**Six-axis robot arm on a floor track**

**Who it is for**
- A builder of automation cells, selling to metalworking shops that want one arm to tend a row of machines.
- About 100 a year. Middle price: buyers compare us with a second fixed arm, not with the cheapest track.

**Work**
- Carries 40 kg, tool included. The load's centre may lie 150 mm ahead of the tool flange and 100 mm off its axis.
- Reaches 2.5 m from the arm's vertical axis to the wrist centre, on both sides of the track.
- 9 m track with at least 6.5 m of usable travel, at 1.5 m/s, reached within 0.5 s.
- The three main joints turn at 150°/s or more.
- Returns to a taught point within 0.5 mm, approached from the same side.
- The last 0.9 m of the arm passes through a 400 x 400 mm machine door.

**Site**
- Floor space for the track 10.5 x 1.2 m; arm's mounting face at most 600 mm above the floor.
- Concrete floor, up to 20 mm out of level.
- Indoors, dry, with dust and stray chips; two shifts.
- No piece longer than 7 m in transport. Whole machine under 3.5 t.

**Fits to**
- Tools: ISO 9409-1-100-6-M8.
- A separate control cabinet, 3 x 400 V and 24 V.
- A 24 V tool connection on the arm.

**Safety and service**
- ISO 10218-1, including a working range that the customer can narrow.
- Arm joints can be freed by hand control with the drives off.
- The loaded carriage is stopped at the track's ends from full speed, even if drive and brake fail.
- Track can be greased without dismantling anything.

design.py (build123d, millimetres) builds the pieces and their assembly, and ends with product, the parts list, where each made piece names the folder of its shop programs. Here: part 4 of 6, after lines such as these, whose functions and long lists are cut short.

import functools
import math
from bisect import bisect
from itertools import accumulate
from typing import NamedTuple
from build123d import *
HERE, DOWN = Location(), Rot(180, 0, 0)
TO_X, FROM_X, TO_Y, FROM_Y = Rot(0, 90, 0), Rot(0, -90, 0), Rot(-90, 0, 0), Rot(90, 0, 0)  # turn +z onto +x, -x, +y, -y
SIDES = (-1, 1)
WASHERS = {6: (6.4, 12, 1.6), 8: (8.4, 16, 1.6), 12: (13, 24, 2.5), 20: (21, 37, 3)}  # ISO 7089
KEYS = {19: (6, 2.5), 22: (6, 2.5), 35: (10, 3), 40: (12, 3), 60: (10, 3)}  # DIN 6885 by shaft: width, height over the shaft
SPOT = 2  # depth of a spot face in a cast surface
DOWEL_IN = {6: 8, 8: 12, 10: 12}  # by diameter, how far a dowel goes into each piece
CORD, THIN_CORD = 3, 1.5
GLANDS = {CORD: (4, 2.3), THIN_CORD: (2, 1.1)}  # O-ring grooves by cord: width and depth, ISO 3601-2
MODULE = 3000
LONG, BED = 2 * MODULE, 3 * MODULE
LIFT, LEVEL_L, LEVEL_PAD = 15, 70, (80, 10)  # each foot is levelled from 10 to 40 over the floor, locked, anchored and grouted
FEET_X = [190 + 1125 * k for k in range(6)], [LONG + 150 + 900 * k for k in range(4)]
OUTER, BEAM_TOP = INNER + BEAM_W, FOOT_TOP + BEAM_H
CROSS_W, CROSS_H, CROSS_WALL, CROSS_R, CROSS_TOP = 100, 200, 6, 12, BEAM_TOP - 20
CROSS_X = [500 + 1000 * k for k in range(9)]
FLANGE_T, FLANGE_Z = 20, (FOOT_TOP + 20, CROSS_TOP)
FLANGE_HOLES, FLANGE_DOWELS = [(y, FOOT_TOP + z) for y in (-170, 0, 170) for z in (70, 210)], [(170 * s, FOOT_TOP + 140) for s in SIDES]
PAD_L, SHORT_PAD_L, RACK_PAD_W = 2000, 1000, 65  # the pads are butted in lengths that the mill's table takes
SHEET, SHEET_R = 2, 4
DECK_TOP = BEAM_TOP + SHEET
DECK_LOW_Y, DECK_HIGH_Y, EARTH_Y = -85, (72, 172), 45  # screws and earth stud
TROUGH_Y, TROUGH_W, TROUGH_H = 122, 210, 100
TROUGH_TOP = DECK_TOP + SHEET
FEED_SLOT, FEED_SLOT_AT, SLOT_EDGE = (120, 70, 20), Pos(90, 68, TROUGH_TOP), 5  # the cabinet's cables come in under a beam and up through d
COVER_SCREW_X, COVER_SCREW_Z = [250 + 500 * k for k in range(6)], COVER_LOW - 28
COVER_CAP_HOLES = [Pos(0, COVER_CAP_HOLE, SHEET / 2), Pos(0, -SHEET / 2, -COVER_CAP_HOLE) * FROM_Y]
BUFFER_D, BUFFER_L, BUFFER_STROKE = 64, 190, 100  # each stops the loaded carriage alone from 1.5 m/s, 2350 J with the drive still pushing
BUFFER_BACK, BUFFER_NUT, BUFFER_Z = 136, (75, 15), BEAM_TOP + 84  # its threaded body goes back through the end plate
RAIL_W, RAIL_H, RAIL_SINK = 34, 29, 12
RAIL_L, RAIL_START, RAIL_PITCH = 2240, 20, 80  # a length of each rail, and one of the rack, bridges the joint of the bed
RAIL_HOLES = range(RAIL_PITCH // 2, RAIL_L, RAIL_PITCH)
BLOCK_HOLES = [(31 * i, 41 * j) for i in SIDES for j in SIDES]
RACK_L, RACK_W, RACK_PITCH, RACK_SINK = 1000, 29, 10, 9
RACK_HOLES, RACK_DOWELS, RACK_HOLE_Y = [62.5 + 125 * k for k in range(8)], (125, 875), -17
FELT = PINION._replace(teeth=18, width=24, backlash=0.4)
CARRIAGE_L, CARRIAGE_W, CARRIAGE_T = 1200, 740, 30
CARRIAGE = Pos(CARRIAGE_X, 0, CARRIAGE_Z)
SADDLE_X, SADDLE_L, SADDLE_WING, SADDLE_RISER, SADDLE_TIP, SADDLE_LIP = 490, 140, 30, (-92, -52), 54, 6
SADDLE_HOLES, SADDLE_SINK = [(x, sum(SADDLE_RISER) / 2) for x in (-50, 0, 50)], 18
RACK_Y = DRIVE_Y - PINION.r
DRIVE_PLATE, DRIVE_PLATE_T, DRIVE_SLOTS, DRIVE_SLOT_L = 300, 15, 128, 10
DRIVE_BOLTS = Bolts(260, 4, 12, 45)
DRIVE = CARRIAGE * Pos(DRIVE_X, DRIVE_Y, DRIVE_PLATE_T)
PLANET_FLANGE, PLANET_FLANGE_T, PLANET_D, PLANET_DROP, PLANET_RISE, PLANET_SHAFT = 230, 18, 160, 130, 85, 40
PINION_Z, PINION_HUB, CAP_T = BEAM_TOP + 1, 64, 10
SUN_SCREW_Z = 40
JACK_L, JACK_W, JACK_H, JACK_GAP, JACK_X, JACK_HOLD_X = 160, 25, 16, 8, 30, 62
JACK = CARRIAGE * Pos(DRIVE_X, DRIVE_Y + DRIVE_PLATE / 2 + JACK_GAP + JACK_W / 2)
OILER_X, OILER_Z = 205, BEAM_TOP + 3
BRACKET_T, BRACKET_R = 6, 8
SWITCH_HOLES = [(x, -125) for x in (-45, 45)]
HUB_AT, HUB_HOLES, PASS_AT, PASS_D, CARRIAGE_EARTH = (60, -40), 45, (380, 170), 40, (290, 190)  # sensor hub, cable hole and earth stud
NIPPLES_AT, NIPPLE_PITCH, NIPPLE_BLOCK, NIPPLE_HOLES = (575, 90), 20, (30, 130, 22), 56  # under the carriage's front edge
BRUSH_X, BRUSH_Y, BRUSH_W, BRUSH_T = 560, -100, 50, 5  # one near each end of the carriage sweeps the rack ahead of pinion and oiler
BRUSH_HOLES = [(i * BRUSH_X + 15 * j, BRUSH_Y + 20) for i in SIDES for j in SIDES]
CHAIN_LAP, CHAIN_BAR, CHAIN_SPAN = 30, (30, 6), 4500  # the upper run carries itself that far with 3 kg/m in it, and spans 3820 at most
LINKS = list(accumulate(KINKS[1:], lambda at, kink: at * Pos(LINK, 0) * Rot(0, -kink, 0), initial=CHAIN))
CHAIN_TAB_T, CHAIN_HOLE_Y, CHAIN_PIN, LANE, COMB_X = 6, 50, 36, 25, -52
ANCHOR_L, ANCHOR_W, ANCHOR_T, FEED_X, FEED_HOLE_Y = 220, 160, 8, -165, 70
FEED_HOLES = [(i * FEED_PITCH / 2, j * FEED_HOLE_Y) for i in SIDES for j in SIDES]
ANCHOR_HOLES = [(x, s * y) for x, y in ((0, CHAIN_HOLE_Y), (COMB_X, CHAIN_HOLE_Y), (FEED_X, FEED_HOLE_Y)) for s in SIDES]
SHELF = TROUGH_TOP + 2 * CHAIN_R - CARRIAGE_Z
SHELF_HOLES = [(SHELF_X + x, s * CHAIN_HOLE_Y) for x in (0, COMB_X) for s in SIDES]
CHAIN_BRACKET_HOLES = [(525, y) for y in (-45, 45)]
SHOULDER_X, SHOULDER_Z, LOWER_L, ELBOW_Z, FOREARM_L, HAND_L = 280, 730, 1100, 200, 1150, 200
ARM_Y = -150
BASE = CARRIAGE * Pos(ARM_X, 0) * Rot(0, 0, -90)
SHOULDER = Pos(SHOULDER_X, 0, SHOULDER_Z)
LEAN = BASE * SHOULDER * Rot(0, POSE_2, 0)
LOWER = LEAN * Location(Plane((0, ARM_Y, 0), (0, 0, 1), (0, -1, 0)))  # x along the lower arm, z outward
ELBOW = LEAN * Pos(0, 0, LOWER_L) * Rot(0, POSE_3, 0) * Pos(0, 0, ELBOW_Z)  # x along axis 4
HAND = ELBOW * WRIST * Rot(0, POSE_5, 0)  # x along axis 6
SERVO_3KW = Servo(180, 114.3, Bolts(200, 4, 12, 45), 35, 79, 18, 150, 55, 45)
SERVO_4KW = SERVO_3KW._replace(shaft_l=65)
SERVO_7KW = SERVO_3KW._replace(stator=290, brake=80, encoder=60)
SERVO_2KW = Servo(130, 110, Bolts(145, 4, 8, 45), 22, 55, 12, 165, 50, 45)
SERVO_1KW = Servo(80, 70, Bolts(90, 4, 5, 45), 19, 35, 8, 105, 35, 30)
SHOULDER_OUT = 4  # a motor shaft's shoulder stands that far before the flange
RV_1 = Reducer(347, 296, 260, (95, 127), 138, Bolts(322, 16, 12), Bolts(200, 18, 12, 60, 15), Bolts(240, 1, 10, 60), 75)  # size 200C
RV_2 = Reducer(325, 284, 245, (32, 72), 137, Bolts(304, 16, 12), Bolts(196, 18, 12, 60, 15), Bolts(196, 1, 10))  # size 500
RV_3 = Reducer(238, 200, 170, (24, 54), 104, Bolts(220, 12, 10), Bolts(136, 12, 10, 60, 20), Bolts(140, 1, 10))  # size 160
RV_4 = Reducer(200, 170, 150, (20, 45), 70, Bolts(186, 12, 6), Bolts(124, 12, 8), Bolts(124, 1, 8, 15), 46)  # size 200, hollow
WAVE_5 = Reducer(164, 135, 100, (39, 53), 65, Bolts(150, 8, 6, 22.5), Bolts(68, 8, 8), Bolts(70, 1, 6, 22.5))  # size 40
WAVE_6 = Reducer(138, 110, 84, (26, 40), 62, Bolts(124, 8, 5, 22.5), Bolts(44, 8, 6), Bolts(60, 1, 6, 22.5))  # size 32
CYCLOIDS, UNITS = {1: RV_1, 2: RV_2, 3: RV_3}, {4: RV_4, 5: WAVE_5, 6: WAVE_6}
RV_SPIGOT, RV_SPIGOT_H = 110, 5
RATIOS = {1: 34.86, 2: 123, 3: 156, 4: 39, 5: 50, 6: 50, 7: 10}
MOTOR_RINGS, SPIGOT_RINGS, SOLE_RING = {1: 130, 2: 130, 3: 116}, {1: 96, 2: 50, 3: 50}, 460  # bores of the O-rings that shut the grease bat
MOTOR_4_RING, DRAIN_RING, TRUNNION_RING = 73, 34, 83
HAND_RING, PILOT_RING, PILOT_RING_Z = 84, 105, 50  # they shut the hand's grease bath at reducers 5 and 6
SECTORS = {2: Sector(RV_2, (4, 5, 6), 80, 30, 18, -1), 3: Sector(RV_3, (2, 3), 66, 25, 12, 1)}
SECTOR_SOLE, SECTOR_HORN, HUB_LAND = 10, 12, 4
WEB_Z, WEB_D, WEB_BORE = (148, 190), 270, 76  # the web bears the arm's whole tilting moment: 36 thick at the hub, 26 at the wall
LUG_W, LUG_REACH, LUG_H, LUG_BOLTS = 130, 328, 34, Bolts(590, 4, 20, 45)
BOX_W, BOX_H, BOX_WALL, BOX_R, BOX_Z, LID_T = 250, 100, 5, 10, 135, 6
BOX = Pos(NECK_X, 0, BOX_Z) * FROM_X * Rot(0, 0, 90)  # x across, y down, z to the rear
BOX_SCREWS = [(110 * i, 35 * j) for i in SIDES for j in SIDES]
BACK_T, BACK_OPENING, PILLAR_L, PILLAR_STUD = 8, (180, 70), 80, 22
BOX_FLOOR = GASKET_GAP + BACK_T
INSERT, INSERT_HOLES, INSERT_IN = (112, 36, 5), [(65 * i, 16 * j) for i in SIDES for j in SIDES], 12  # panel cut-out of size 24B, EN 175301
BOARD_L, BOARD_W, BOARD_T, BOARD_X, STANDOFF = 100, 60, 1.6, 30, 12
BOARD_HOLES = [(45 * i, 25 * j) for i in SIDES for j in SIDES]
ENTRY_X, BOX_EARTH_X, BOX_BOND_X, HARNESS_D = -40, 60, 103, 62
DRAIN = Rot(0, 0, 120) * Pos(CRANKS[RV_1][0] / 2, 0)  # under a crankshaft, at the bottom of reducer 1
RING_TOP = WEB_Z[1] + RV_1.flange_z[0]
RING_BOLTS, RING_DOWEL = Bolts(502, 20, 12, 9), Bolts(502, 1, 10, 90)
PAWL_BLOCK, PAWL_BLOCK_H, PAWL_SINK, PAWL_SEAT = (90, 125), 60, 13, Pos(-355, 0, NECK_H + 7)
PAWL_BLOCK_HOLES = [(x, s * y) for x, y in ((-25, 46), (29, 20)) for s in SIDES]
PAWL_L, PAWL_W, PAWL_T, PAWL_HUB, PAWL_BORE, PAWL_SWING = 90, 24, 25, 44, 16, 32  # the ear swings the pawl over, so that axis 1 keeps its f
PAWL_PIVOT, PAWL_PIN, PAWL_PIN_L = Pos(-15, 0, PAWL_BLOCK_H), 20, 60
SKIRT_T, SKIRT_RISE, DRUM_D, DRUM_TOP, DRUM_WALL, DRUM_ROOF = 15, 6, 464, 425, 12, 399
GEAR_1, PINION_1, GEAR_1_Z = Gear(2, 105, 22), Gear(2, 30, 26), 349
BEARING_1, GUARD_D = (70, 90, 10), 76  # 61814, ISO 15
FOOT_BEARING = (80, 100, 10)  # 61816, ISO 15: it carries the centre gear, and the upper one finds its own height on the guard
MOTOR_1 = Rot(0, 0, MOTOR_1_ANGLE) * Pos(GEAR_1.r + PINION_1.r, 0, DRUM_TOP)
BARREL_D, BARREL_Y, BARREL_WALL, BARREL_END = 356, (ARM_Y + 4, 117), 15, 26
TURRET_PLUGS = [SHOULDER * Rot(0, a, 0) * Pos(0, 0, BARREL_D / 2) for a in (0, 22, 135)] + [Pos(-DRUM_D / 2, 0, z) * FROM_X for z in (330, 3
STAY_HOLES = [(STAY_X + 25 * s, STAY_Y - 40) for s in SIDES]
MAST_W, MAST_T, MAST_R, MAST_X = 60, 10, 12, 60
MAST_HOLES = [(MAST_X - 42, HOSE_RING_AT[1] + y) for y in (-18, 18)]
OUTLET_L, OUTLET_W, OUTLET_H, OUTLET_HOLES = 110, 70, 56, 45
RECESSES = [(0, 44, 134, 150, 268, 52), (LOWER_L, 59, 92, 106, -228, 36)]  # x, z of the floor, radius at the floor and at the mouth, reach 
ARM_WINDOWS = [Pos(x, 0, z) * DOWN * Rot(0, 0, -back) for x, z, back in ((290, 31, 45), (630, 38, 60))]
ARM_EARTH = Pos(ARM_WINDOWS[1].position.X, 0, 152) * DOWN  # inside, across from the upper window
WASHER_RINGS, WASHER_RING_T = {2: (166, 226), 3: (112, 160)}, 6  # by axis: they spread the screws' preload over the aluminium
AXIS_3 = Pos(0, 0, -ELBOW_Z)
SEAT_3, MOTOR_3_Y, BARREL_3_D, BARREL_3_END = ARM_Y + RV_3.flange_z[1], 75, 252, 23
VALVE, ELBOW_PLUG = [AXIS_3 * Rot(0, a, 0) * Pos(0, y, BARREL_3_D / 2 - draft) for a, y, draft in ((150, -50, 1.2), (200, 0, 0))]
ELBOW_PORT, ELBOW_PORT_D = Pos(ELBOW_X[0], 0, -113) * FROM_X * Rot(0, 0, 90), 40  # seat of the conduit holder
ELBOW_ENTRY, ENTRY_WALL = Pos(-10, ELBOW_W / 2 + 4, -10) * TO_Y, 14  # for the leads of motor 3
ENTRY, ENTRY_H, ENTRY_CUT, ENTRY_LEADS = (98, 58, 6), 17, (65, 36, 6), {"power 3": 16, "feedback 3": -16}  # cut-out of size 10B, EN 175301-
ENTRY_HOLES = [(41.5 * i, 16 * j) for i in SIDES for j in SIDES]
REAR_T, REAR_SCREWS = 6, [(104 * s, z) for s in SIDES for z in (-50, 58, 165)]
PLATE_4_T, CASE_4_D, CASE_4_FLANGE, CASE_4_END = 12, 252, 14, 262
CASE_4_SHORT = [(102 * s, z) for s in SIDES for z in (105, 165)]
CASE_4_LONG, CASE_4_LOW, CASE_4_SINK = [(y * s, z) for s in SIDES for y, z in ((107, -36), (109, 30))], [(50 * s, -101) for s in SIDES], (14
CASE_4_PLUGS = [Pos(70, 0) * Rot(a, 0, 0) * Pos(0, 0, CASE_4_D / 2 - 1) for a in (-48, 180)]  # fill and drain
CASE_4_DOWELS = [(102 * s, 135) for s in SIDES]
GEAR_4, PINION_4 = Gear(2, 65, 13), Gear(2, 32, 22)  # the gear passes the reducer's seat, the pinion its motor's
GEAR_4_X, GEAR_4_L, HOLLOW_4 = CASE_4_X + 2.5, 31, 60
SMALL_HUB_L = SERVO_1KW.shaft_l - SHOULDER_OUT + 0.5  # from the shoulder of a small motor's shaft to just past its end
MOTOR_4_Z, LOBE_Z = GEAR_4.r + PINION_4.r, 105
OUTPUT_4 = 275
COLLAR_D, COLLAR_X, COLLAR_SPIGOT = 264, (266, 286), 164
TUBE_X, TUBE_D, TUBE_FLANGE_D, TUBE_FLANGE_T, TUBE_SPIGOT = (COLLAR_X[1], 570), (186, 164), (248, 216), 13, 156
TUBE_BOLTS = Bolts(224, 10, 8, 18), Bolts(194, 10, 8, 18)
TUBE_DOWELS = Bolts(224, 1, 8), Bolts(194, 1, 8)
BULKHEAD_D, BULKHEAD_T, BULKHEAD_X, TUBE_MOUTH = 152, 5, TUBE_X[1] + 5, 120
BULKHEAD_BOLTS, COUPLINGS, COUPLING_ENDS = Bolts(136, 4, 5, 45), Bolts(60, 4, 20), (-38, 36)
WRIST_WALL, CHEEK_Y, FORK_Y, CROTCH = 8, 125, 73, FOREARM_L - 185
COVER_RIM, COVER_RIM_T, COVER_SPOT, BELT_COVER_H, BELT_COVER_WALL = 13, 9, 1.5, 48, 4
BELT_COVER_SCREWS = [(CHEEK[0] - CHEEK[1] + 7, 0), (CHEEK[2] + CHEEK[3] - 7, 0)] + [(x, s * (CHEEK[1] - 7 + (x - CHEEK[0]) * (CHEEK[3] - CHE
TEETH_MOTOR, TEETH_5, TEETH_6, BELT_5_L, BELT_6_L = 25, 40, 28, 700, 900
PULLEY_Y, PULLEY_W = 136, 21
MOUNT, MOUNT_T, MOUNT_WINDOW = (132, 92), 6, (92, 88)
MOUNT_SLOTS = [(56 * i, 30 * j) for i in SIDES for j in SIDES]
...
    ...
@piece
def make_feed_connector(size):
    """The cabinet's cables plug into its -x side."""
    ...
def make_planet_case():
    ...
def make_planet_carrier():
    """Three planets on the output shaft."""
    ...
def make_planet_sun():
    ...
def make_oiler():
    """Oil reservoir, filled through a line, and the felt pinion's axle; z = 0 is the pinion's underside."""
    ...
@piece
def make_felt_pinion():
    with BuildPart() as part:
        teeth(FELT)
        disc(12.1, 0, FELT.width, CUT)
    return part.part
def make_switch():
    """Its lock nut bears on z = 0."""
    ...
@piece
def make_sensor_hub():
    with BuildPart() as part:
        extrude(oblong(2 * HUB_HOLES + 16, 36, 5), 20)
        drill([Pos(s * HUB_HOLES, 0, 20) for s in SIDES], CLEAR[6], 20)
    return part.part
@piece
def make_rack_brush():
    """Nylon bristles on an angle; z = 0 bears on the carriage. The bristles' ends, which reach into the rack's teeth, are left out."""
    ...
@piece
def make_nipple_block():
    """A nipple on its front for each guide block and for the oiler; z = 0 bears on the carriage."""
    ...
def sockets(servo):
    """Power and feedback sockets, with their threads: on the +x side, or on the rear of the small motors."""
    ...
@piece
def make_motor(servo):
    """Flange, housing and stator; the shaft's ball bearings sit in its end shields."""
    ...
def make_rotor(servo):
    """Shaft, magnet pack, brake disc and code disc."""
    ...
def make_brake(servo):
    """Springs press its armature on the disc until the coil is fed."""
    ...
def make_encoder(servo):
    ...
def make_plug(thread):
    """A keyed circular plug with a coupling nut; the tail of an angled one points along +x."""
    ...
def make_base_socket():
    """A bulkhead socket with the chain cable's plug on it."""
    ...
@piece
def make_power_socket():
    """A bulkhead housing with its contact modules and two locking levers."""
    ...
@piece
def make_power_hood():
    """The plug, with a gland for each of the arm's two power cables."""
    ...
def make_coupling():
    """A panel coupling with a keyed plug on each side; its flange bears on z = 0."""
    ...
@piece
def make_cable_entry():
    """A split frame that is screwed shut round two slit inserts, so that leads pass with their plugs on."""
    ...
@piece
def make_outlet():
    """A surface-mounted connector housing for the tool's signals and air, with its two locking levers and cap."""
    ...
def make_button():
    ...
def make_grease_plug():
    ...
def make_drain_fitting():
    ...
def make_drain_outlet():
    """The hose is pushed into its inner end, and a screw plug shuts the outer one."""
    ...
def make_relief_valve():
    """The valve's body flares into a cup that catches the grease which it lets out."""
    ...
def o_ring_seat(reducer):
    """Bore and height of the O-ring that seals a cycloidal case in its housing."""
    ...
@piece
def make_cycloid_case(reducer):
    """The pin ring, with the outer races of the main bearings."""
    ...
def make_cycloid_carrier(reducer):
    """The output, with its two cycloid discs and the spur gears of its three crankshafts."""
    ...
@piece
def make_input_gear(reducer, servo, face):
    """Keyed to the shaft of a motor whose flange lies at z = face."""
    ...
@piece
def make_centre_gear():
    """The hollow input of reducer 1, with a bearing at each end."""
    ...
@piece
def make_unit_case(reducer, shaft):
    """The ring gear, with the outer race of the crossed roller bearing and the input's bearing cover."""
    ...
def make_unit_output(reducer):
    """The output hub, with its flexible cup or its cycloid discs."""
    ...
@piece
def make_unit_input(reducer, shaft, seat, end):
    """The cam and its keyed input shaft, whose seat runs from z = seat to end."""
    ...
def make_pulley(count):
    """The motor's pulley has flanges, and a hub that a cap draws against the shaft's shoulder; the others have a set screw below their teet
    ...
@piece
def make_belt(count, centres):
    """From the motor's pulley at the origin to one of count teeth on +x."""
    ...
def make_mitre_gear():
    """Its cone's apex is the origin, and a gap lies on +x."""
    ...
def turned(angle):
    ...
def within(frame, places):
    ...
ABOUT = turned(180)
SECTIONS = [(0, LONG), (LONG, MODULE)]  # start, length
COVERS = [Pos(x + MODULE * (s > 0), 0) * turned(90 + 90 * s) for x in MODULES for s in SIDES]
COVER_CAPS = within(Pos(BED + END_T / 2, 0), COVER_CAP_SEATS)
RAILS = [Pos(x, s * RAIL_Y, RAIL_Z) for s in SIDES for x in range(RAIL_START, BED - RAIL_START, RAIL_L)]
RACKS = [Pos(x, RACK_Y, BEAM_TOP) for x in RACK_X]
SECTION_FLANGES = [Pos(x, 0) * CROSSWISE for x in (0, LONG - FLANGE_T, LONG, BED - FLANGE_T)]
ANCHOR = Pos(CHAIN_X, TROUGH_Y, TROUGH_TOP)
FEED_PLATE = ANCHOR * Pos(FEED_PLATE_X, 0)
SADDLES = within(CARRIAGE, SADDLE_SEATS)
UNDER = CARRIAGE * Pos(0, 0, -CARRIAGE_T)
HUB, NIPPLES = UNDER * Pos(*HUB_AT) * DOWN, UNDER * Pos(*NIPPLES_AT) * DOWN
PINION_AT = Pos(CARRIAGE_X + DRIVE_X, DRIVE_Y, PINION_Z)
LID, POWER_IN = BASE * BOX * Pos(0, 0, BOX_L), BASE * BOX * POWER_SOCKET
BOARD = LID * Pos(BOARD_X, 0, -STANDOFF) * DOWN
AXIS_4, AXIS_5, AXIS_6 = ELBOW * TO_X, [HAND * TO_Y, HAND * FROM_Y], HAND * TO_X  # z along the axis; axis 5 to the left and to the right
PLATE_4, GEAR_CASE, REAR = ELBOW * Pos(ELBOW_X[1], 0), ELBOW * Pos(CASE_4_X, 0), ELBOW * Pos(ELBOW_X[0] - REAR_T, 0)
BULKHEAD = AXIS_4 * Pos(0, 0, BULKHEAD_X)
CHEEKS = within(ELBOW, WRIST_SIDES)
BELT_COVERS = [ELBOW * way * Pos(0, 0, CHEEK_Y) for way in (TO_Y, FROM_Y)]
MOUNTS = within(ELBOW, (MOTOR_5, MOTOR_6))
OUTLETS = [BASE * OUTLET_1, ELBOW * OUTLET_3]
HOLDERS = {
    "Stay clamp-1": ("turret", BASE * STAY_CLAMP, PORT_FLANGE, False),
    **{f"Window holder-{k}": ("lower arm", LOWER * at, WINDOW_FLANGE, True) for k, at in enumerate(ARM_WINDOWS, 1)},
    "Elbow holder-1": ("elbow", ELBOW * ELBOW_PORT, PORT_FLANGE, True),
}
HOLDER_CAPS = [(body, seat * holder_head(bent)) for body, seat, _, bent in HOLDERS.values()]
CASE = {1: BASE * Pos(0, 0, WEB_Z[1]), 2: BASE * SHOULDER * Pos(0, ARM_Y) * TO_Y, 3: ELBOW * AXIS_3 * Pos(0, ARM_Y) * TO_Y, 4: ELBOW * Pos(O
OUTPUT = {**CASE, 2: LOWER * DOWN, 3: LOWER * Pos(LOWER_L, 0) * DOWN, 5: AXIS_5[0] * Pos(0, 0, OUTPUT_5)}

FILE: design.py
# Each motor, 7 being the track's: its size, its flange, the body that carries it
MOTORS = {
    1: (SERVO_4KW, BASE * MOTOR_1, "turret"),
    2: (SERVO_7KW, BASE * SHOULDER * Pos(0, BARREL_Y[1]) * TO_Y * ABOUT, "turret"),
    3: (SERVO_2KW, ELBOW * AXIS_3 * Pos(0, MOTOR_3_Y) * TO_Y * turned(-90), "elbow"),
    4: (SERVO_1KW, PLATE_4 * Pos(0, 0, MOTOR_4_Z) * FROM_X * ABOUT, "elbow"),
    5: (SERVO_1KW, MOUNTS[0] * DOWN, "forearm"),
    6: (SERVO_1KW, MOUNTS[1] * DOWN, "forearm"),
    7: (SERVO_3KW, DRIVE * Pos(0, 0, PLANET_RISE) * turned(90), "carriage"),
}
SMALL, LARGE, HEAVY = (4, 5, 6), (1, 2, 3, 7), (1, 2, 7)
SHAFT_CAPS = {k: MOTORS[k][1] * Pos(0, 0, -SHOULDER_OUT - SMALL_HUB_L) for k in SMALL}
PINION_1_AT = BASE * MOTOR_1 * Pos(0, 0, GEAR_1_Z - 2 - DRUM_TOP)
PINION_4_AT, GEAR_4_AT = SHAFT_CAPS[4], ELBOW * Pos(GEAR_4_X, 0) * TO_X
MITRES = [AXIS_5[1] * turned(180 / MITRE.teeth), AXIS_6 * ABOUT]
PULLEYS = [at * Pos(0, 0, PULLEY_Y - CHEEK_Y) for at in MOUNTS] + [CHEEKS[0] * Pos(0, 0, PULLEY_Y), MITRES[0] * Pos(0, 0, PULLEY_Y)]
PLUGS = {k: [at * seat for seat, _ in sockets(servo)] for k, (servo, at, _) in MOTORS.items()}
DOWELS_8 = [GEAR_CASE * at * Pos(0, 0, -PLATE_4_T - 12) for at in across(CASE_4_DOWELS, 0)]
TUBE_PINS = TUBE_DOWELS[0].at(TUBE_X[0] - 12, AXIS_4) + TUBE_DOWELS[1].at(TUBE_X[1] - 12, AXIS_4)
BEARING_RINGS = {size: [(size[0], size[0] + 0.32 * (size[1] - size[0]), size[2], -0.6), (size[0] + 0.32 * (size[1] - size[0]) + 0.1, size[1], size[2], -0.6)] for size in (BEARING_1, FOOT_BEARING, BEARING_5, BEARING_6)}
WASHER_SEATS = {k: LOWER * Pos(x, 0, z - SPOT) for k, (x, z, *_) in zip(WASHER_RINGS, RECESSES)}
# The dowel of each reducer's output: its body, and the piece that it is pressed into
OUTPUT_DOWELS = {1: ("carriage", "Base-1"), 2: ("lower arm", "Lower arm-1"), 3: ("lower arm", "Lower arm-1"), 4: ("forearm", "Collar-1"), 5: ("hand", "Hand-1"), 6: ("flange", "Tool flange-1")}


def on_key(at, shaft, hub_z, length):
    """A set screw whose tip bears on the key."""
    return at * Pos(shaft / 2 + KEYS[shaft][1] + length, 0, hub_z) * TO_X


def motor_screws(k):
    servo, at, _ = MOTORS[k]
    return servo.bolts.at(servo.flange, at)


def case_screws(k, stop):
    """The screws of reducer k's case that hold its stop sector too, or the others."""
    reducer = SECTORS[k].reducer
    return flipped(at for n, at in enumerate(reducer.case_bolts.at(reducer.flange_z[0] - SECTOR_SOLE * stop, CASE[k])) if (n in SECTORS[k].screws) == stop)


class Screws(NamedTuple):
    body: str
    d: int
    length: int
    places: list
    standard: str = "ISO4762"


# Socket screws are class 12.9, and all screws on moving bodies are set with medium threadlocker, which is left out
SCREWS = {
    "Joint screw": Screws("frame", 16, 60, flipped(spots(FLANGE_HOLES, 0, SECTION_FLANGES[1]))),
    "End plate screw": Screws("frame", 16, 40, spots(FLANGE_HOLES, FLANGE_T, SECTION_FLANGES[0]) + flipped(spots(FLANGE_HOLES, 0, SECTION_FLANGES[3]))),
    "Rail screw": Screws("frame", 8, 30, [at * Pos(x, 0, RAIL_H - RAIL_SINK) for at in RAILS for x in RAIL_HOLES]),
    "Rack screw": Screws("frame", 8, 35, [at * Pos(x, RACK_HOLE_Y, RACK_W - RACK_SINK) for at in RACKS for x in RACK_HOLES]),
    "Deck screw": Screws("frame", 6, 12, [Pos(x, y, CROSS_TOP + SHEET if y < 0 else TROUGH_TOP if x > MODULE else DECK_TOP) for x in CROSS_X for y in (DECK_LOW_Y, *DECK_HIGH_Y)], "ISO7380"),
    "Cover screw": Screws("frame", 6, 12, [at * Pos(x, -OUTER - SHEET, COVER_SCREW_Z) * FROM_Y for at in COVERS for x in COVER_SCREW_X], "ISO7380"),
    "Cover cap screw": Screws("frame", 6, 12, [seat * at for seat in COVER_CAPS for at in COVER_CAP_HOLES], "ISO7380"),
    "Anchor screw": Screws("frame", 6, 12, spots(ANCHOR_HOLES, ANCHOR_T + CHAIN_TAB_T, ANCHOR) + spots(FEED_HOLES, ANCHOR_T + CHAIN_TAB_T, FEED_PLATE)),
    "Block screw": Screws("carriage", 10, 30, [at for seat in SADDLES for at in spots(BLOCK_HOLES, SADDLE_WING - 11, seat)]),
    "Saddle screw": Screws("carriage", 12, 90, flipped([at for seat in SADDLES for at in spots(SADDLE_HOLES, SADDLE_SINK, seat)])),
    "Drive plate screw": Screws("carriage", 12, 45, [DRIVE * Pos(i * DRIVE_SLOTS, j * DRIVE_SLOTS, WASHERS[12][2]) for i in SIDES for j in SIDES]),
    "Planetary screw": Screws("carriage", 12, 30, DRIVE_BOLTS.at(PLANET_FLANGE_T, DRIVE)),
    "Track motor screw": Screws("carriage", 12, 35, motor_screws(7)),
    "Pinion screw": Screws("track pinion", 12, 35, [PINION_AT * Pos(0, 0, SUNK - CAP_T) * DOWN], "ISO10642"),
    "Sun gear screw": Screws("rotor 7", 8, 8, [on_key(DRIVE * turned(90), SERVO_3KW.shaft, SUN_SCREW_Z, 8)], "ISO4026"),
    "Jack block screw": Screws("carriage", 8, 30, [JACK * Pos(s * JACK_HOLD_X, 0, JACK_H) for s in SIDES]),
    "Jack screw": Screws("carriage", 8, 40, [JACK * Pos(s * JACK_X, 40 - JACK_GAP - JACK_W / 2, JACK_H / 2) * TO_Y for s in SIDES], "ISO4026"),
    "Oiler screw": Screws("carriage", 10, 45, [CARRIAGE * Pos(OILER_X, RACK_Y + FELT.r)]),
    "Switch bracket screw": Screws("carriage", 6, 16, flipped(spots(SWITCH_HOLES, -BRACKET_T, UNDER))),
    "Sensor hub screw": Screws("carriage", 6, 30, [HUB * Pos(s * HUB_HOLES, 0, 20) for s in SIDES]),
    "Nipple block screw": Screws("carriage", 6, 30, [NIPPLES * Pos(0, s * NIPPLE_HOLES, NIPPLE_BLOCK[2]) for s in SIDES]),
    "Rack brush screw": Screws("carriage", 6, 16, flipped(spots(BRUSH_HOLES, -BRUSH_T, UNDER))),
    "Chain bracket screw": Screws("carriage", 8, 20, spots(CHAIN_BRACKET_HOLES, BRACKET_T, CARRIAGE * Pos(0, TROUGH_Y))),
    "Chain screw": Screws("carriage", 6, 12, spots(SHELF_HOLES, SHELF + CHAIN_TAB_T, CARRIAGE * Pos(0, TROUGH_Y))),
    "Base screw": Screws("carriage", 20, 65, LUG_BOLTS.at(LUG_H + WASHERS[20][2], BASE)),

    "Power socket screw": Screws("carriage", 4, 10, spots(INSERT_HOLES, 4, POWER_IN)),
    "Box screw": Screws("carriage", 6, 16, spots(BOX_SCREWS, LID_T + BONDED_SEALS[6][2], LID)),
    "Spacer screw": Screws("carriage", 3, 12, spots(BOARD_HOLES, LID_T + BONDED_SEALS[3][2], LID * Pos(BOARD_X, 0))),
    "Board screw": Screws("carriage", 3, 6, spots(BOARD_HOLES, BOARD_T, BOARD)),
    "Carrier 1 screw": Screws("carriage", 12, 65, flipped(RV_1.output_bolts.at(WEB_Z[0], BASE))),
    "Pawl block screw": Screws("carriage", 12, 65, spots(PAWL_BLOCK_HOLES, PAWL_BLOCK_H - PAWL_SINK, BASE * PAWL_SEAT)),
    "Case 1 screw": Screws("turret", 12, 45, RV_1.case_bolts.at(RV_1.flange_z[1], CASE[1])),
    "Turret screw": Screws("turret", 12, 35, RING_BOLTS.at(RING_TOP + SKIRT_T, BASE)),
    "Motor 1 screw": Screws("turret", 12, 30, motor_screws(1)),
    "Pinion 1 screw": Screws("rotor 1", 12, 40, [PINION_1_AT * Pos(0, 0, SUNK - TURRET_CAP_T) * DOWN], "ISO10642"),
    "Case 2 screw": Screws("turret", 12, 60, case_screws(2, False)),
    "Shoulder stop screw": Screws("turret", 12, 70, case_screws(2, True)),
    "Input gear 2 screw": Screws("rotor 2", 12, 90, [CASE[2] * Pos(0, 0, RV_2.length - 20) * DOWN]),
    "Motor 2 screw": Screws("turret", 12, 30, motor_screws(2)),
    "Mast screw": Screws("turret", 6, 20, spots(MAST_HOLES, DRUM_TOP + MAST_T, BASE)),
    "Stay screw": Screws("turret", 8, 25, spots(STAY_HOLES, DRUM_TOP + MAST_T, BASE)),
    "Stay clamp screw": Screws("turret", 6, 16, flange_holes(PORT_FLANGE, HOLDER_T, BASE * STAY_CLAMP)),
    "Turret outlet screw": Screws("turret", 6, 20, [OUTLETS[0] * Pos(s * OUTLET_HOLES, 0, 8) for s in SIDES]),
    "Carrier 2 screw": Screws("lower arm", 12, 70, RV_2.output_bolts.at(WASHER_RING_T, WASHER_SEATS[2])),
    "Carrier 3 screw": Screws("lower arm", 10, 80, RV_3.output_bolts.at(WASHER_RING_T, WASHER_SEATS[3])),
    "Window holder screw": Screws("lower arm", 6, 16, [at for window in ARM_WINDOWS for at in flange_holes(WINDOW_FLANGE, HOLDER_T, LOWER * window)]),
    "Elbow holder screw": Screws("elbow", 6, 16, flange_holes(PORT_FLANGE, HOLDER_T, ELBOW * ELBOW_PORT)),
    **{f"{name} cap screw": Screws(body, 5, 16, [cap * at * Pos(0, 0, -SHELL_LUGS[0]) for on, cap in HOLDER_CAPS if on == body for at in SHELL_SCREWS]) for name, body in (("Stay", "turret"), ("Window", "lower arm"), ("Elbow", "elbow"))},
    "Cable entry screw": Screws("elbow", 4, 30, spots(ENTRY_HOLES, ENTRY_H, ELBOW * ELBOW_ENTRY)),
    "Case 3 screw": Screws("elbow", 10, 50, case_screws(3, False)),
    "Elbow stop screw": Screws("elbow", 10, 60, case_screws(3, True)),
    "Input gear 3 screw": Screws("rotor 3", 8, 100, [CASE[3] * Pos(0, 0, RV_3.length - 20) * DOWN]),
    "Motor 3 screw": Screws("elbow", 8, 25, motor_screws(3)),
    "Motor 4 screw": Screws("elbow", 5, 14, motor_screws(4)),
    **{name: Screws(f"rotor {k}", 6, 20, [at * Pos(0, 0, SUNK - SHAFT_CAP_T) * DOWN], "ISO10642") for name, (k, at) in zip(("Pinion 4 screw", "Motor 5 pulley screw", "Motor 6 pulley screw"), SHAFT_CAPS.items())},
    "Gear 4 screw": Screws("input 4", 6, 8, [on_key(GEAR_4_AT, HOLLOW_4, (GEAR_4.width + GEAR_4_L) / 2, 8)], "ISO4026"),
    "Gear case screw": Screws("elbow", 8, 40, within(GEAR_CASE, across(CASE_4_SHORT, CASE_4_FLANGE))),
    "Gear case long screw": Screws("elbow", 8, 150, within(ELBOW, across(CASE_4_LONG, CASE_4_END - CASE_4_SINK[1]))),
    "Gear case low screw": Screws("elbow", 8, 130, within(ELBOW, across(CASE_4_LOW, CASE_4_END - CASE_4_SINK[1]))),
    "Case 4 screw": Screws("elbow", 6, 40, flipped(RV_4.case_bolts.at(RV_4.flange_z[0], CASE[4]))),
    "Elbow cover screw": Screws("elbow", 6, 16, flipped(within(REAR, across(REAR_SCREWS, 0)))),
    "Elbow outlet screw": Screws("elbow", 6, 16, [OUTLETS[1] * Pos(s * OUTLET_HOLES, 0, 8) for s in SIDES]),
    "Collar screw": Screws("forearm", 8, 30, RV_4.output_bolts.at(COLLAR_X[1] + 4 + WASHERS[8][2], AXIS_4)),
    "Tube screw": Screws("forearm", 8, 30, TUBE_BOLTS[0].at(TUBE_REAR, AXIS_4)),
    "Bulkhead screw": Screws("forearm", 5, 14, BULKHEAD_BOLTS.at(BULKHEAD_T, BULKHEAD)),
    "Wrist screw": Screws("forearm", 8, 30, flipped(TUBE_BOLTS[1].at(TUBE_FRONT, AXIS_4))),
    "Cheek screw": Screws("forearm", 6, 30, [at for side in CHEEKS for at in WAVE_5.case_bolts.at(CAP_TOP, side)]),
    "Wrist motor screw": Screws("forearm", 5, 14, motor_screws(5) + motor_screws(6)),
    "Mount screw": Screws("forearm", 5, 16, [at for mount in MOUNTS for at in spots(MOUNT_SLOTS, MOUNT_T, mount)]),
    "Belt cover screw": Screws("forearm", 5, 20, [at for cover in BELT_COVERS for at in spots(BELT_COVER_SCREWS, COVER_RIM_T - COVER_SPOT, cover)]),
    **{f"{name} pulley screw": Screws(body, 5, 6, [on_key(at, SHAFT, PULLEY_W / 2, 6)], "ISO4026") for name, body, at in zip(("Tilt", "Mitre"), ("input 5", "mitre shaft"), PULLEYS[2:])},
    **{f"{name} mitre screw": Screws(body, 5, 10, [on_key(at, SHAFT, MITRE_BACK - 9, 10)], "ISO4026") for name, body, at in zip(("Driving", "Driven"), ("mitre shaft", "input 6"), MITRES)},
    "Hand screw": Screws("hand", 8, 30, flipped(WAVE_5.output_bolts.at(HAND_FLOOR - WASHERS[8][2], AXIS_5[0]))),
    "Trunnion screw": Screws("hand", 5, 20, TRUNNION_BOLTS.at(HAND_Y + 8, AXIS_5[1])),
    "Case 6 screw": Screws("hand", 5, 25, flipped(WAVE_6.case_bolts.at(WAVE_6.flange_z[0], CASE[6]))),
    "Tool flange screw": Screws("flange", 6, 35, WAVE_6.output_bolts.at(HAND_L - 15, AXIS_6)),
}
INPUT_GEARS = {2: (RV_2, SERVO_7KW, BARREL_Y[1] - ARM_Y), 3: (RV_3, SERVO_2KW, MOTOR_3_Y - ARM_Y)}
GENERATORS = {4: (RV_4, HOLLOW_4, OUTPUT_4 - GEAR_4_X - GEAR_4_L, OUTPUT_4 - GEAR_4_X), 5: (WAVE_5, SHAFT, PULLEY_Y - OUTPUT_5, SHAFT_END - OUTPUT_5), 6: (WAVE_6, SHAFT, OUTPUT_6 - MITRE_BACK, OUTPUT_6 - MITRE_FRONT - 1)}

UNIT_PARTS = {4: ("Reducer 4 carrier", "Eccentric shaft"), **{k: (f"Flexspline {k}", f"Wave generator {k}") for k in (5, 6)}}
# O-rings in face grooves: body, bore, cord, grooved face
FACE_RINGS = {
    "Sole O-ring": ("turret", SOLE_RING, CORD, BASE * Pos(0, 0, RING_TOP)),
    "Drain O-ring": ("carriage", DRAIN_RING, CORD, CASE[1] * DRAIN),
    **{f"Motor {k} O-ring": (MOTORS[k][2], ring, CORD, MOTORS[k][1]) for k, ring in MOTOR_RINGS.items()},
    "Motor 4 O-ring": ("elbow", MOTOR_4_RING, THIN_CORD, MOTORS[4][1]),
    "Hand O-ring": ("hand", HAND_RING, CORD, OUTPUT[5]),
    **{f"Spigot {k} O-ring": ("lower arm" if k > 1 else "carriage", ring, CORD, OUTPUT[k] * Pos(0, 0, RV_SPIGOT_H)) for k, ring in SPIGOT_RINGS.items()},
}
GREASE_PLUGS = [("turret", BASE * at) for at in TURRET_PLUGS] + [("elbow", at) for at in (ELBOW * ELBOW_PLUG, *within(GEAR_CASE, CASE_4_PLUGS))] + [("hand", HAND * at) for at in HAND_PLUGS]
EARTH_STUDS = [
    ("frame", Pos(MODULE + CROSS_X[0], EARTH_Y, BEAM_TOP)), ("carriage", UNDER * Pos(*CARRIAGE_EARTH) * DOWN), ("carriage", BASE * BOX * Pos(BOX_EARTH_X, 0)), ("lower arm", LOWER * ARM_EARTH),
    ("carriage", BASE * BOX * Pos(BOX_BOND_X, 0, BOX_FLOOR)), ("carriage", LID * Pos(BOX_BOND_X, 0) * DOWN),
]


def spine(*stations):
    """Places along a bundle from (name, body, frame, x, y, z, dx, dy, dz): z runs along it, and x follows without twisting."""
    places, last = {}, None
    for name, body, frame, *numbers in stations:
        here = Plane(frame * Location(Plane(numbers[:3], z_dir=numbers[3:])))
        if last:
            here = Plane(here.origin, last.x_dir - (last.z_dir + here.z_dir) * (last.x_dir.dot(here.z_dir) / (1 + last.z_dir.dot(here.z_dir))), here.z_dir)
        places[name], last = (body, here.location), here
    return places


def held(name, holder, way):
    """The stations in a conduit holder, toward its conduit (way 1) or from it (-1)."""
    body, seat, _, bent = HOLDERS[holder]
    head = [(f"{name} {part}", body, seat * holder_head(bent), 0, 0, z, 0, 0, way) for part, z in (("grip", GRIP_X), ("mouth", HOLDER_L))]
    return ([(name, body, seat, 0, 0, 0, 0, 0, way)] * bent + head)[::way]


# The conduits swivel in their holders. The shoulder's is 1100 long between them and lays itself over the barrel toward 150 degrees, the elbow's 1050.
# Neither bends under three diameters, nor comes near the other, anywhere in the ranges. The coil in the forearm takes up the twist of axis 4
HARNESS = spine(
    ("entry", "carriage", BASE * BOX, ENTRY_X, 0, -GROMMET_L / 2, 0, 0, -1),
    ("neck", "carriage", BASE, -260, -20, 100, 1, 0.1, -0.3),
    ("sole", "carriage", BASE, -110, 0, 55, 1, 0, 0),
    ("guard", "carriage", BASE, 0, 0, WEB_Z[0] - 5, 0, 0, 1),
    ("roof", "turret", BASE, 0, 0, DRUM_TOP + 4 - GROMMET_L / 2, 0, 0, 1),
    *held("stay", "Stay clamp-1", 1),
    ("barrel", "turret", BASE, 60, 75, 970, -0.3, 0.6, 0.7),
    ("rise", "turret", BASE, 0, 150, 1090, -0.4, 0.3, 0.9),
    ("back", "lower arm", LEAN, -360, 135, 475, -0.1, -0.5, 0.8),
    ("crest", "lower arm", LEAN, -330, 15, 555, 0.5, -0.9, 0.1),
    ("fall", "lower arm", LEAN, -200, -110, 490, 0.7, -0.3, -0.6),
    *held("lower window", "Window holder-1", -1),
    ("low", "lower arm", LOWER, ARM_WINDOWS[0].position.X + 85, 0, 105, 1, 0, 0),
    ("high", "lower arm", LOWER, ARM_WINDOWS[1].position.X - 75, 0, 110, 1, 0, 0),
    *held("upper window", "Window holder-2", 1),
    ("out", "lower arm", LEAN, -230, -80, 745, -0.7, 0.7, 0.3),
    ("bight", "lower arm", LEAN, -305, 75, 815, -0.2, 0.9, 0.5),
    ("below", "elbow", ELBOW, -195, 240, -455, -0.1, 0.5, 0.9),
    ("behind", "elbow", ELBOW, -205, 260, -240, 0, -0.4, 0.9),
    *held("port", "Elbow holder-1", -1),
    ("sill", "elbow", ELBOW, -112, 0, -98, 1, 0, 0.8),
    ("box", "elbow", ELBOW, -70, 0, -52, 0.7, 0, 0.7),
    ("axis 4", "elbow", ELBOW, 30, 0, 0, 1, 0, 0),
    ("collar", "forearm", ELBOW, COLLAR_X[1] + 10, 0, 0, 1, 0, 0),
    *[(f"coil {k}", "forearm", ELBOW * Rot(90 * k, 0, 0), 345 + 42 * k, r, 0, 1, out, around) for k, (r, out, around) in enumerate(((22, 0.6, 0.6), (45, 0.1, 1.5), (45, -0.1, 1.5), (25, -0.5, 0.7)))],
)
PASS = ("carriage", CARRIAGE * Pos(*PASS_AT, -CARRIAGE_T / 2) * DOWN)
WEAR_RINGS = [HARNESS[name] for name in ("barrel", "crest", "bight", "behind")]
# Each kind of grommet: its seat, its cables, and for each copy its body, its middle and the piece that squeezes it
GROMMETS = {
    "Harness grommet": (HARNESS_D, tuple(HARNESS_LAY), [(*HARNESS["entry"], "Base-1"), (*HARNESS["roof"], "Turret guard-1")]),
    "Shoulder grip": (GRIP_D, tuple(STAY_LAY), [(*HARNESS["stay grip"], "Stay clamp-1"), (*HARNESS["lower window grip"], "Window holder-1")]),
    "Elbow grip": (GRIP_D, tuple(ELBOW_LAY), [(*HARNESS["upper window grip"], "Window holder-2"), (*HARNESS["port grip"], "Elbow holder-1")]),
    "Carriage grommet": (PASS_D, tuple(CARRIAGE_LAY), [(*PASS, "Carriage plate-1")]),
}
GRIPS = {seat: f"{name}-{k}" for name, row in GROMMETS.items() for k, (_, _, seat) in enumerate(row[-1], 1)}


def grommets(name):
    *sizes, copies = GROMMETS[name]
    return [at * make_grommet(*sizes) for _, at, _ in copies]


def face_ring(name):
    _, ring, cord, at = FACE_RINGS[name]
    return at * Pos(0, 0, cord / 2 - GLANDS[cord][1]) * make_o_ring(ring, cord)


def output_dowel(k):
    dowel = (CYCLOIDS | UNITS)[k].dowel
    return dowel.at(-DOWEL_IN[dowel.d], OUTPUT[k])[0] * make_dowel(dowel.d, 2 * DOWEL_IN[dowel.d])


def washers(name, sizes):
    """One under each screw of that name."""
    return [at * Pos(0, 0, -sizes[2]) * make_ring(*sizes) for at in SCREWS[name].places]


def screws(name):
    row = SCREWS[name]
    return [at * make_screw(row.standard, row.d, row.length) for at in row.places]


# ================================================================ pieces, bodies, joints and order
ORANGE, BRIGHT, GREY, LIGHT = "#e8690b paint", "#f79a12 paint", "#98999b paint", "#f0f0ee paint"
S235, DC01, IRON, A356, ALU, CASE_STEEL, C45, FOAM = "mild steel S235", "steel DC01", "ductile iron", "aluminium A356", "aluminium 6061-T6", "case-hardening steel 16MnCr5", "steel C45", "foam"
MADE = {
    **dict.fromkeys(["Long beam", "Short beam", "Cross member", "Bearer", "Section flange"], (S235, GREY)),
    **dict.fromkeys(["Foot", "Long rail pad", "Short rail pad", "Long rack pad", "Short rack pad", "Switch flag", "Chain anchor", "Saddle", "Chain bracket", "Ring mast", "Hose ring"], (S235, LIGHT)),
    **dict.fromkeys(["Deck", "Trough", "Side cover"], (DC01, LIGHT)),
    **dict.fromkeys(["End plate", "Slew ring", "Connector box", "Connector lid"], (S235, ORANGE)),
    "Box gasket": (FOAM, "black rubber"),
    **dict.fromkeys(["Carriage plate", "Drive plate"], (S235, BRIGHT)),
    **dict.fromkeys(["Jack block", "Switch bracket", "Motor mount"], (S235, "zinc steel")),
    **dict.fromkeys(["Track pinion", "Turret pinion", "Forearm pinion", "Forearm gear"], (CASE_STEEL, "steel")),
    **dict.fromkeys(["Pinion cap", "Turret guard", "Forearm guard", "Trunnion", "Mitre shaft", "Shaft spacer", "Tool flange"], (C45, "blackened steel")),
    **dict.fromkeys(["Base", "Turret"], (IRON, ORANGE)),
    **dict.fromkeys(["Lower arm", "Elbow housing", "Gear case", "Forearm tube", "Wrist housing", "Belt cover", "Hand"], (A356, ORANGE)),  # heat-treated to T6 by the foundry, which is left out
    **dict.fromkeys(["Elbow cover", "Motor plate", "Collar"], (ALU, ORANGE)),
    "Bearing cap": (ALU, "aluminium"),
    "Board": ("FR4", "green plastic"),
    **dict.fromkeys(["Long follower pad", "Short follower pad", "Feed plate"], (S235, LIGHT)),
    "Cover cap": (DC01, LIGHT),
    **dict.fromkeys(["Box back", "Harness stay"], (S235, ORANGE)),
    **dict.fromkeys(["Carrier 2 washer", "Carrier 3 washer"], (C45, ORANGE)),
    **dict.fromkeys(["Turret pinion cap", "Shaft cap"], (C45, "blackened steel")),
    "Bulkhead": (ALU, "aluminium"),
    **dict.fromkeys(["Pawl block", "Stop pawl", "Shoulder stop", "Elbow stop"], (C45, ORANGE)),
    **dict.fromkeys(["Feed deck", "Feed trough"], (DC01, LIGHT)),
}
# Each motor's kW, lasting torque at stall, top speed and grams
RATINGS = {1: (4, 20, 4500, 19000), 2: (7.5, 38, 4000, 36000), 3: (2.5, 12, 5000, 11000), 4: (1, 3.2, 5000, 3900), 5: (1, 3.2, 5000, 3900), 6: (0.75, 2.4, 5000, 3500), 7: (3, 19, 3000, 19000)}


def place(at):
    return [round(v, 4) for v in at.position]


def way(at, axis=(0, 0, 1)):
    return [round(v, 8) for v in (at * Pos(*axis)).position - at.position]

def bought(name, finish, grams=None, part=None, **more):
    """A bought piece; its threads are those called out on part."""
    threads = [{"male": h.kind == "stud", "d": h.d, "pitch": h.pitch, "from": place(h.at), "to": place(h.at * Pos(0, 0, -h.depth))} for h in HOLES.get(id(part), []) if h.kind in ("tap", "stud")]
    return {"bought": name, "finish": finish, **({"grams": grams} if grams else {}), **({"threads": threads} if threads else {}), **more}


def every(name, count, first=1):
    return [f"{name}-{k}" for k in range(first, first + count)]


def one(*names):
    return [f"{name}-1" for name in names]


def motor(k):
    return one(f"Motor {k}", f"Rotor {k}", f"Brake {k}", f"Encoder {k}")


def plugs(k):
    if k in SMALL:
        return every("Small plug", 2, 1 + 2 * SMALL.index(k))
    return [f"Power plug-{1 + HEAVY.index(k)}" if k in HEAVY else "Elbow power plug-1", f"Feedback plug-{1 + LARGE.index(k)}"]


def all_pieces():
    pieces = {name: {"folder": name.lower().replace(" ", "_"), "material": material, "finish": finish} for name, (material, finish) in MADE.items()}
    pieces |= {name: {"bought": f"{row.standard} M{row.d}x{row.length}"} for name, row in SCREWS.items()}
    guide, planetary, oiler = f"profile rail guide size 35, matched rails {RAIL_L} long with preloaded flange blocks", f"planetary gearbox {RATIOS[7]}:1, frame 160, 450 N m, 5 arcmin", "felt pinion lubricator m3 z18, left-hand, with refillable 125 ml reservoir"
    power = "heavy-duty modular connector size 24B, 630 V, 6 poles of 70 A, 3 of 40 A and 20 of 16 A"
    pieces |= {
        "Joint nut": {"bought": "ISO4032 M16"}, "Levelling nut": {"bought": "ISO4035 M20"}, "Jack nut": {"bought": "ISO4032 M8"}, "Drive plate washer": {"bought": "ISO7089 M12"}, "Base washer": {"bought": "ISO7089 M20"},
        "Base dowel": {"bought": "ISO2338 16x30"}, "Turret dowel": {"bought": "ISO2338 10x30"}, "Gear case dowel": {"bought": "ISO2338 8x36"}, "Tube dowel": {"bought": "ISO2338 8x24"},
        "Section dowel": {"bought": "ISO2338 16x40"}, "Rack dowel": {"bought": "ISO2338 8x40"}, "Saddle dowel": {"bought": "ISO2338 8x24"}, "Pawl pin": {"bought": f"ISO2338 {PAWL_PIN}x{PAWL_PIN_L}"},
        "Box washer": bought("spacer washer 6.4 x 12 x 2", "steel", 1),
        **{f"Reducer {k} dowel": {"bought": f"ISO2338 {reducer.dowel.d}x{2 * DOWEL_IN[reducer.dowel.d]}"} for k, reducer in (CYCLOIDS | UNITS).items()},
        **dict.fromkeys(["Hand washer", "Collar washer"], bought("hardened washer ISO 7089 size 8, 300 HV", "blackened steel", 2)),
        "Gauge bush": bought("headed drill bush DIN 172 A 10 x 12", "blackened steel", 10),
        "Pawl screw": bought(f"shoulder screw ISO 7379 {PAWL_BORE} x {PAWL_T}, thread M12", "blackened steel", 90, make_shoulder_screw()),
        "Box pillar": bought(f"hexagon spacer M6 x {PILLAR_L}, male and female", "zinc steel", 55, make_pillar()),
        "Box screw seal": bought("bonded seal washer M6, NBR lip", "steel"), "Spacer screw seal": bought("bonded seal washer M3, NBR lip", "steel"),
        "Earth stud": bought("earth stud M6 with serrated foot and wire terminal", "brass", 10, make_earth_stud()),
        **{name: {"bought": f"ORING {ring}x{cord}", "material": "rubber NBR"} for name, (_, ring, cord, _) in FACE_RINGS.items()},
        "Trunnion O-ring": {"bought": f"ORING {TRUNNION_RING}x{CORD}", "material": "rubber NBR"},
        "Reducer 6 O-ring": {"bought": f"ORING {PILOT_RING}x{CORD}", "material": "rubber NBR"},
        **{name: bought(f"slit cable grommet and cord grip {seat} x {GROMMET_L} for {len(names)} cables", "black rubber", material="rubber NBR") for name, (seat, names, *_) in GROMMETS.items()},
        "Feed grommet": bought(f"edge protection grommet for a slot {FEED_SLOT[0]} x {FEED_SLOT[1]}, panel {2 * SHEET}", "black rubber", material="rubber NBR"),
        "Stay clamp": bought("conduit holder NW 29, straight, flange 50 x 72, brass inserts M5", "black plastic", 62, make_conduit_holder(PORT_FLANGE, False), material="PA6-GF30"),
        "Window holder": bought("conduit holder NW 29, elbow, sealed flange 88 x 88, brass inserts M5", "black plastic", 130, make_conduit_holder(WINDOW_FLANGE, True), material="PA6-GF30"),
        "Elbow holder": bought("conduit holder NW 29, elbow, sealed flange 50 x 72, brass inserts M5", "black plastic", 95, make_conduit_holder(PORT_FLANGE, True), material="PA6-GF30"),
        "Holder cap": bought("half shell for conduit holder NW 29", "black plastic", 30, material="PA6-GF30"),
        "Cable entry": bought("split cable entry frame size 10B with gasket and two strain relief inserts, IP65", "black plastic", 90, material="PA6-GF30"),
        "Levelling screw": bought(f"levelling screw M20, {LEVEL_L} high, with hexagon socket and swivelling steel pad {LEVEL_PAD[0]}, 60 kN", "zinc steel", 520, make_levelling_screw()),
        "Rail": bought(guide, "steel", 14100),
        "Guide block": bought(guide, "dark grey paint", 1560, make_guide_block()),
        "Rack": bought("helical rack module 3, right-hand 19.528 degrees, 29 x 29 x 1000, C45 induction hardened and ground", "steel", 5600),
        "Buffer": bought(f"hydraulic safety shock absorber M{BUFFER_D} x 2, {BUFFER_BACK + BUFFER_L} long, with lock nut, stroke {BUFFER_STROKE}, 3400 J", "blackened steel", 3700, make_buffer()),
        **dict.fromkeys(["Fixed end link", "Chain link", "Moving end link"], bought(f"self-supporting energy chain with pre-camber, pitch 100, 166 x 76 inside, R 160, unsupported to {CHAIN_SPAN / 1000} m with 3 kg/m", "black plastic", 570, material="PA6-GF30")),
        "Cable comb": bought("strain relief comb for the energy chain", "black plastic", 35, material="PA6-GF30"),
        "Feed connector": bought(f"{power}, in a surface housing", "light grey paint", 650),
        "Signal feed connector": bought("heavy-duty connector size 16B in a surface housing, 72 poles, 250 V 10 A", "light grey paint", 520),
        "Track feed connector": bought("heavy-duty modular connector size 10B in a surface housing, 630 V, 3 poles of 40 A and 6 of 16 A", "light grey paint", 420),
        "Power socket": bought(f"{power}, bulkhead housing and hood", "light grey paint", 450), "Power hood": bought(f"{power}, bulkhead housing and hood", "light grey paint", 620),
        "Nipple block": bought("lubrication block with 5 nipples DIN 71412 and push-in outlets for 4 mm lines", "aluminium", 240),
        "Rack brush": bought("brush to drawing, nylon bristles on an aluminium angle with two holes 6.6", "aluminium", 200),
        "Planetary case": bought(planetary, "aluminium", 15000, make_planet_case()),
        "Planet carrier": bought(planetary, "steel", 6000, make_planet_carrier()),
        "Sun gear": bought(planetary, "steel", 1300, make_planet_sun()),
        "Oiler": bought(oiler, "aluminium", 500, make_oiler()),
        "Felt pinion": bought(oiler, "dark grey plastic", 25),
        "Track switch": bought("inductive proximity switch M12, NPN, 24 V, 4 mm", "nickel", 40, make_switch()),
        "Sensor hub": bought("sensor distributor, 4 x M12, 24 V", "yellow plastic", 110),
        "Base socket": bought("bulkhead socket M32 with its seal and keyed plug, for signals, 48 poles, 60 V 3 A", "nickel", 280, make_base_socket()),
        "Brake release button": bought("guarded push button 16 mm with panel seal, IP65, 24 V 3 A", "red plastic", 20, make_button()),
        "Board spacer": bought("hexagon spacer M3 x 12", "brass", 2, make_board_spacer()),
        "Tool outlet": bought("heavy-duty connector size 10B in a surface housing with cap, 24 V 10 A", "#4a4538 paint", 420),
        "Grease plug": bought("screw plug DIN 908 M16 x 1.5, coated with thread sealant", "blackened steel", 25, make_grease_plug()),
        "Drain fitting": bought("push-in fitting M12 x 1.5 for 10 mm grease hose, coated with thread sealant", "nickel", 25, make_drain_fitting()),
        "Drain outlet": bought("bulkhead fitting M16 x 1.5 for 10 mm grease hose, with screw plug", "nickel", 55, make_drain_outlet()),
        "Relief valve": bought("pressure relief valve M16 x 1.5 with grease trap, 0.4 bar", "grey plastic", 160, make_relief_valve()),
        "Base seal": bought("shaft seal 70 x 90 x 10", "black rubber", 35, material="rubber NBR"),
        "Elbow seal": bought("shaft seal 44 x 60 x 8", "black rubber", 15, material="rubber NBR"),
        "Mitre seal": bought("shaft seal 20 x 35 x 7", "black rubber", 6, material="rubber NBR"),
        "Power plug": bought("angled power plug M40, 630 V 70 A", "black plastic", 480, make_plug(40)),
        "Elbow power plug": bought("angled power plug M23, 630 V 30 A", "black plastic", 130, make_plug(23)),
        "Wrist coupling": bought("panel coupling M20 x 1 with two keyed plugs, 630 V 12 A", "nickel", 70, make_coupling()),
        "Feedback plug": bought("angled feedback plug M17, 12 poles", "black plastic", 70, make_plug(17)),
        "Small plug": bought("motor plug M12, 630 V 12 A", "black plastic", 25, make_plug(12)),
        "Motor pulley": bought("timing pulley HTD 5M-15, 25 teeth, flanged", "aluminium", 55, make_pulley(TEETH_MOTOR)),
        "Tilt pulley": bought("timing pulley HTD 5M-15, 40 teeth", "aluminium", 150, make_pulley(TEETH_5)),
        "Mitre pulley": bought("timing pulley HTD 5M-15, 28 teeth", "aluminium", 65, make_pulley(TEETH_6)),
        "Belt 5": bought(f"timing belt HTD {BELT_5_L}-5M-15", "black rubber", 42, material="rubber CR"),
        "Belt 6": bought(f"timing belt HTD {BELT_6_L}-5M-15", "black rubber", 54, material="rubber CR"),
        "Mitre gear": bought("hardened mitre bevel gear module 2.5, 24 teeth", "steel", 330, make_mitre_gear()),
        "Key": bought("parallel key DIN 6885 A 6 x 6 x 16", "steel", 4),
        "Gear bearing inner": bought("ball bearing 61814", "steel", 50), "Gear bearing outer": bought("ball bearing 61814", "steel", 90),
        "Foot bearing inner": bought("ball bearing 61816", "steel", 55), "Foot bearing outer": bought("ball bearing 61816", "steel", 100),
        "Tilt bearing inner": bought("ball bearing 6012-2RS", "steel", 130), "Tilt bearing outer": bought("ball bearing 6012-2RS", "steel", 290),
        "Shaft bearing inner": bought("ball bearing 6004-2RS", "steel", 22), "Shaft bearing outer": bought("ball bearing 6004-2RS", "steel", 47),
    }
    for k, size, grams in ((1, "200C hollow, 1960 N m, 4900 peak, tilting 8820", (19000, 31000, 5600)), (2, "500, 4900 N m, 12250 peak", (21000, 34500, 1500)), (3, "160, 1600 N m, 4000 peak", (8000, 13500, 600))):
        name = f"cycloidal reducer {RATIOS[k]}:1, size {size}, 30 rpm"
        pieces[f"Reducer {k} case"] = bought(name, ORANGE if k == 3 else "blackened steel", grams[0])
        pieces[f"Reducer {k} carrier"] = bought(name, "steel", grams[1], make_cycloid_carrier(CYCLOIDS[k]))
        pieces[f"Input gear {k}" if k > 1 else "Centre gear"] = bought(name, "steel", grams[2])
        pieces[f"Reducer {k} seal"] = bought(name, "#5a3028 rubber", 120, material="rubber FKM")
        pieces[f"Reducer {k} O-ring"] = {"bought": f"ORING {o_ring_seat(CYCLOIDS[k])[0]:g}x{CORD}", "material": "rubber NBR"}
    for k, kind, size, grams in ((4, "hollow cycloidal", "200, 712 N m, 1100 peak, tilting 3300", (6500, 6500, 2000)), (5, "strain wave", "40, 255 N m, 523 peak", (2700, 1500, 900)), (6, "strain wave", "32, 140 N m, 281 peak", (1700, 1000, 800))):
        name = f"{kind} reducer {RATIOS[k]}:1, size {size}, sealed, with crossed roller bearing"
        pieces[f"Reducer {k} case"] = bought(name, "blackened steel", grams[0])
        pieces[UNIT_PARTS[k][0]] = bought(name, "steel", grams[1], make_unit_output(UNITS[k]))
        pieces[UNIT_PARTS[k][1]] = bought(name, "steel", grams[2])
    for k, (servo, _, _) in MOTORS.items():
        power, torque, speed, grams = RATINGS[k]
        name = f"AC servo motor 400 V {power} kW, {torque} N m at stall, to {speed} rpm, with shaft seal, 24 V brake and absolute encoder, axis {k}"
        pieces[f"Motor {k}"] = bought(name, {2: ORANGE, 3: ORANGE, 7: "#b9bbbe paint"}.get(k, "black paint"), round(0.55 * grams))
        pieces[f"Rotor {k}"] = bought(name, "steel", round(0.27 * grams), make_rotor(servo))
        pieces[f"Brake {k}"] = bought(name, {2: GREY, 3: ORANGE, 7: "#b9bbbe paint"}.get(k, "black paint"), round(0.14 * grams), make_brake(servo))
        pieces[f"Encoder {k}"] = bought(name, {2: GREY, 3: ORANGE, 7: LIGHT}.get(k, "black plastic"), round(0.04 * grams), make_encoder(servo))
    return pieces


LINK_BODIES = ["frame", *[f"link {k}" for k in range(1, len(LINKS) - 1)], "carriage"]
LINK_COPIES = one("Fixed end link") + every("Chain link", len(LINKS) - 2) + one("Moving end link")


def all_bodies():
    bodies = {
        "frame": one("Long beam"),
        "carriage": one("Carriage plate", "Drive plate", "Jack block", "Planetary case", "Oiler", "Switch bracket", "Sensor hub", "Chain bracket", "Moving end link", "Base", "Base seal", "Connector box", "Connector lid", "Board", "Reducer 1 carrier")
        + every("Saddle", 4) + every("Guide block", 4) + every("Drive plate washer", 4) + every("Jack nut", 2) + every("Track switch", 3) + every("Base washer", 4) + every("Base dowel", 2) + every("Board spacer", 4) + every("Brake release button", 7) + every("Rack brush", 2) + ["Cable comb-2"]
        + every("Box gasket", 2) + every("Box screw seal", 4) + every("Spacer screw seal", 4) + every("Box washer", 4) + every("Box pillar", 4) + every("Saddle dowel", 8)
        + one("Nipple block", "Box back", "Base socket", "Power socket", "Power hood", "Drain fitting", "Drain outlet", "Gauge bush", "Foot bearing outer", "Pawl block", "Pawl screw") + every("Pawl pin", 2),
        "stop pawl": one("Stop pawl"),
        "track pinion": one("Planet carrier", "Track pinion", "Pinion cap"),
        "rotor 7": one("Rotor 7", "Sun gear"),
        "felt pinion": one("Felt pinion"),
        "turret": one("Turret", "Slew ring", "Turret guard", "Gear bearing inner", "Ring mast", "Hose ring", "Harness stay", "Stay clamp", "Tool outlet", "Turret dowel", "Shoulder stop") + [f"Reducer {k} {part}-1" for k in (1, 2) for part in ("case", "seal", "O-ring")] + ["Gauge bush-2"],
        "centre gear": one("Centre gear", "Gear bearing outer", "Foot bearing inner"),
        "rotor 1": one("Rotor 1", "Turret pinion", "Turret pinion cap"),
        "rotor 2": one("Rotor 2", "Input gear 2"),
        "lower arm": one("Lower arm", "Reducer 2 carrier", "Reducer 3 carrier", "Carrier 2 washer", "Carrier 3 washer") + every("Window holder", 2),
        "elbow": one("Elbow housing", "Relief valve", "Elbow cover", "Motor plate", "Elbow seal", "Gear case", "Reducer 3 case", "Reducer 3 seal", "Reducer 3 O-ring", "Reducer 4 case", "Elbow stop", "Elbow holder", "Cable entry") + every("Gear case dowel", 2) + ["Tool outlet-2"],
        "rotor 3": one("Rotor 3", "Input gear 3"),
        "rotor 4": one("Rotor 4", "Forearm pinion", "Shaft cap"),
        "input 4": one("Eccentric shaft", "Forearm gear"),
        "forearm": one("Reducer 4 carrier", "Collar", "Forearm guard", "Forearm tube", "Wrist housing", "Reducer 5 case", "Bearing cap", "Tilt bearing outer", "Belt 5", "Belt 6", "Bulkhead")
        + every("Tube dowel", 2) + every("Belt cover", 2) + every("Motor mount", 2) + every("Collar washer", RV_4.output_bolts.n) + every("Wrist coupling", COUPLINGS.n),
        "rotor 5": ["Rotor 5-1", "Motor pulley-1", "Shaft cap-2"],
        "rotor 6": ["Rotor 6-1", "Motor pulley-2", "Shaft cap-3"],
        "input 5": one("Wave generator 5", "Tilt pulley"),
        "hand": one("Hand", "Flexspline 5", "Trunnion", "Tilt bearing inner", "Reducer 6 case", "Mitre seal", "Trunnion O-ring", "Reducer 6 O-ring") + every("Shaft bearing outer", 2) + every("Hand washer", WAVE_5.output_bolts.n),
        "mitre shaft": one("Mitre shaft", "Mitre gear", "Shaft spacer", "Mitre pulley") + every("Shaft bearing inner", 2) + every("Key", 2),
        "input 6": ["Wave generator 6-1", "Mitre gear-2"],
        "flange": one("Flexspline 6", "Tool flange"),
        **{body: [name] for body, name in zip(LINK_BODIES[1:-1], LINK_COPIES[1:])},
    }
    for k, (_, _, body) in MOTORS.items():
        bodies[body] += one(f"Motor {k}", f"Brake {k}", f"Encoder {k}") + plugs(k)
    for name, row in SCREWS.items():
        bodies[row.body] += every(name, len(row.places))
    for name, (body, *_) in FACE_RINGS.items():
        bodies[body] += one(name)
    for k, (body, _) in OUTPUT_DOWELS.items():
        bodies[body] += one(f"Reducer {k} dowel")
    for name, copies in {"Earth stud": EARTH_STUDS, "Grease plug": GREASE_PLUGS, "Holder cap": HOLDER_CAPS, **{name: row[-1] for name, row in GROMMETS.items()}}.items():
        for copy, (body, *_) in zip(every(name, len(copies)), copies):
            bodies[body].append(copy)
    return bodies


def pad_at(kind, x):
    return f"Long {kind} pad-{1 + int(x // PAD_L)}" if x < BED - SHORT_PAD_L else f"Short {kind} pad-1"


def bed_section(k):
    """The copies that are welded into the long (0) or the short (1) section."""
    size, crosses, (start, length) = ("Long", "Short")[k], every("", *((6, 1), (3, 7))[k]), SECTIONS[k]
    feet = 2 * len(FEET_X[k]), 1 + 2 * len(FEET_X[0]) * k
    return {
        "beams": every(f"{size} beam", 2), "crosses": ["Cross member" + n for n in crosses], "bearers": ["Bearer" + n for n in crosses], "flanges": every("Section flange", 2, 1 + 2 * k),
        "feet": every("Foot", *feet), "levellers": every("Levelling screw", *feet), "flags": every("Switch flag", 2 - k, 1 + 2 * k),
        "pads": [[pad_at(kind, x) for kind in ("rail", "follower", "rack")] for x in range(start, start + length, PAD_L)],
    }
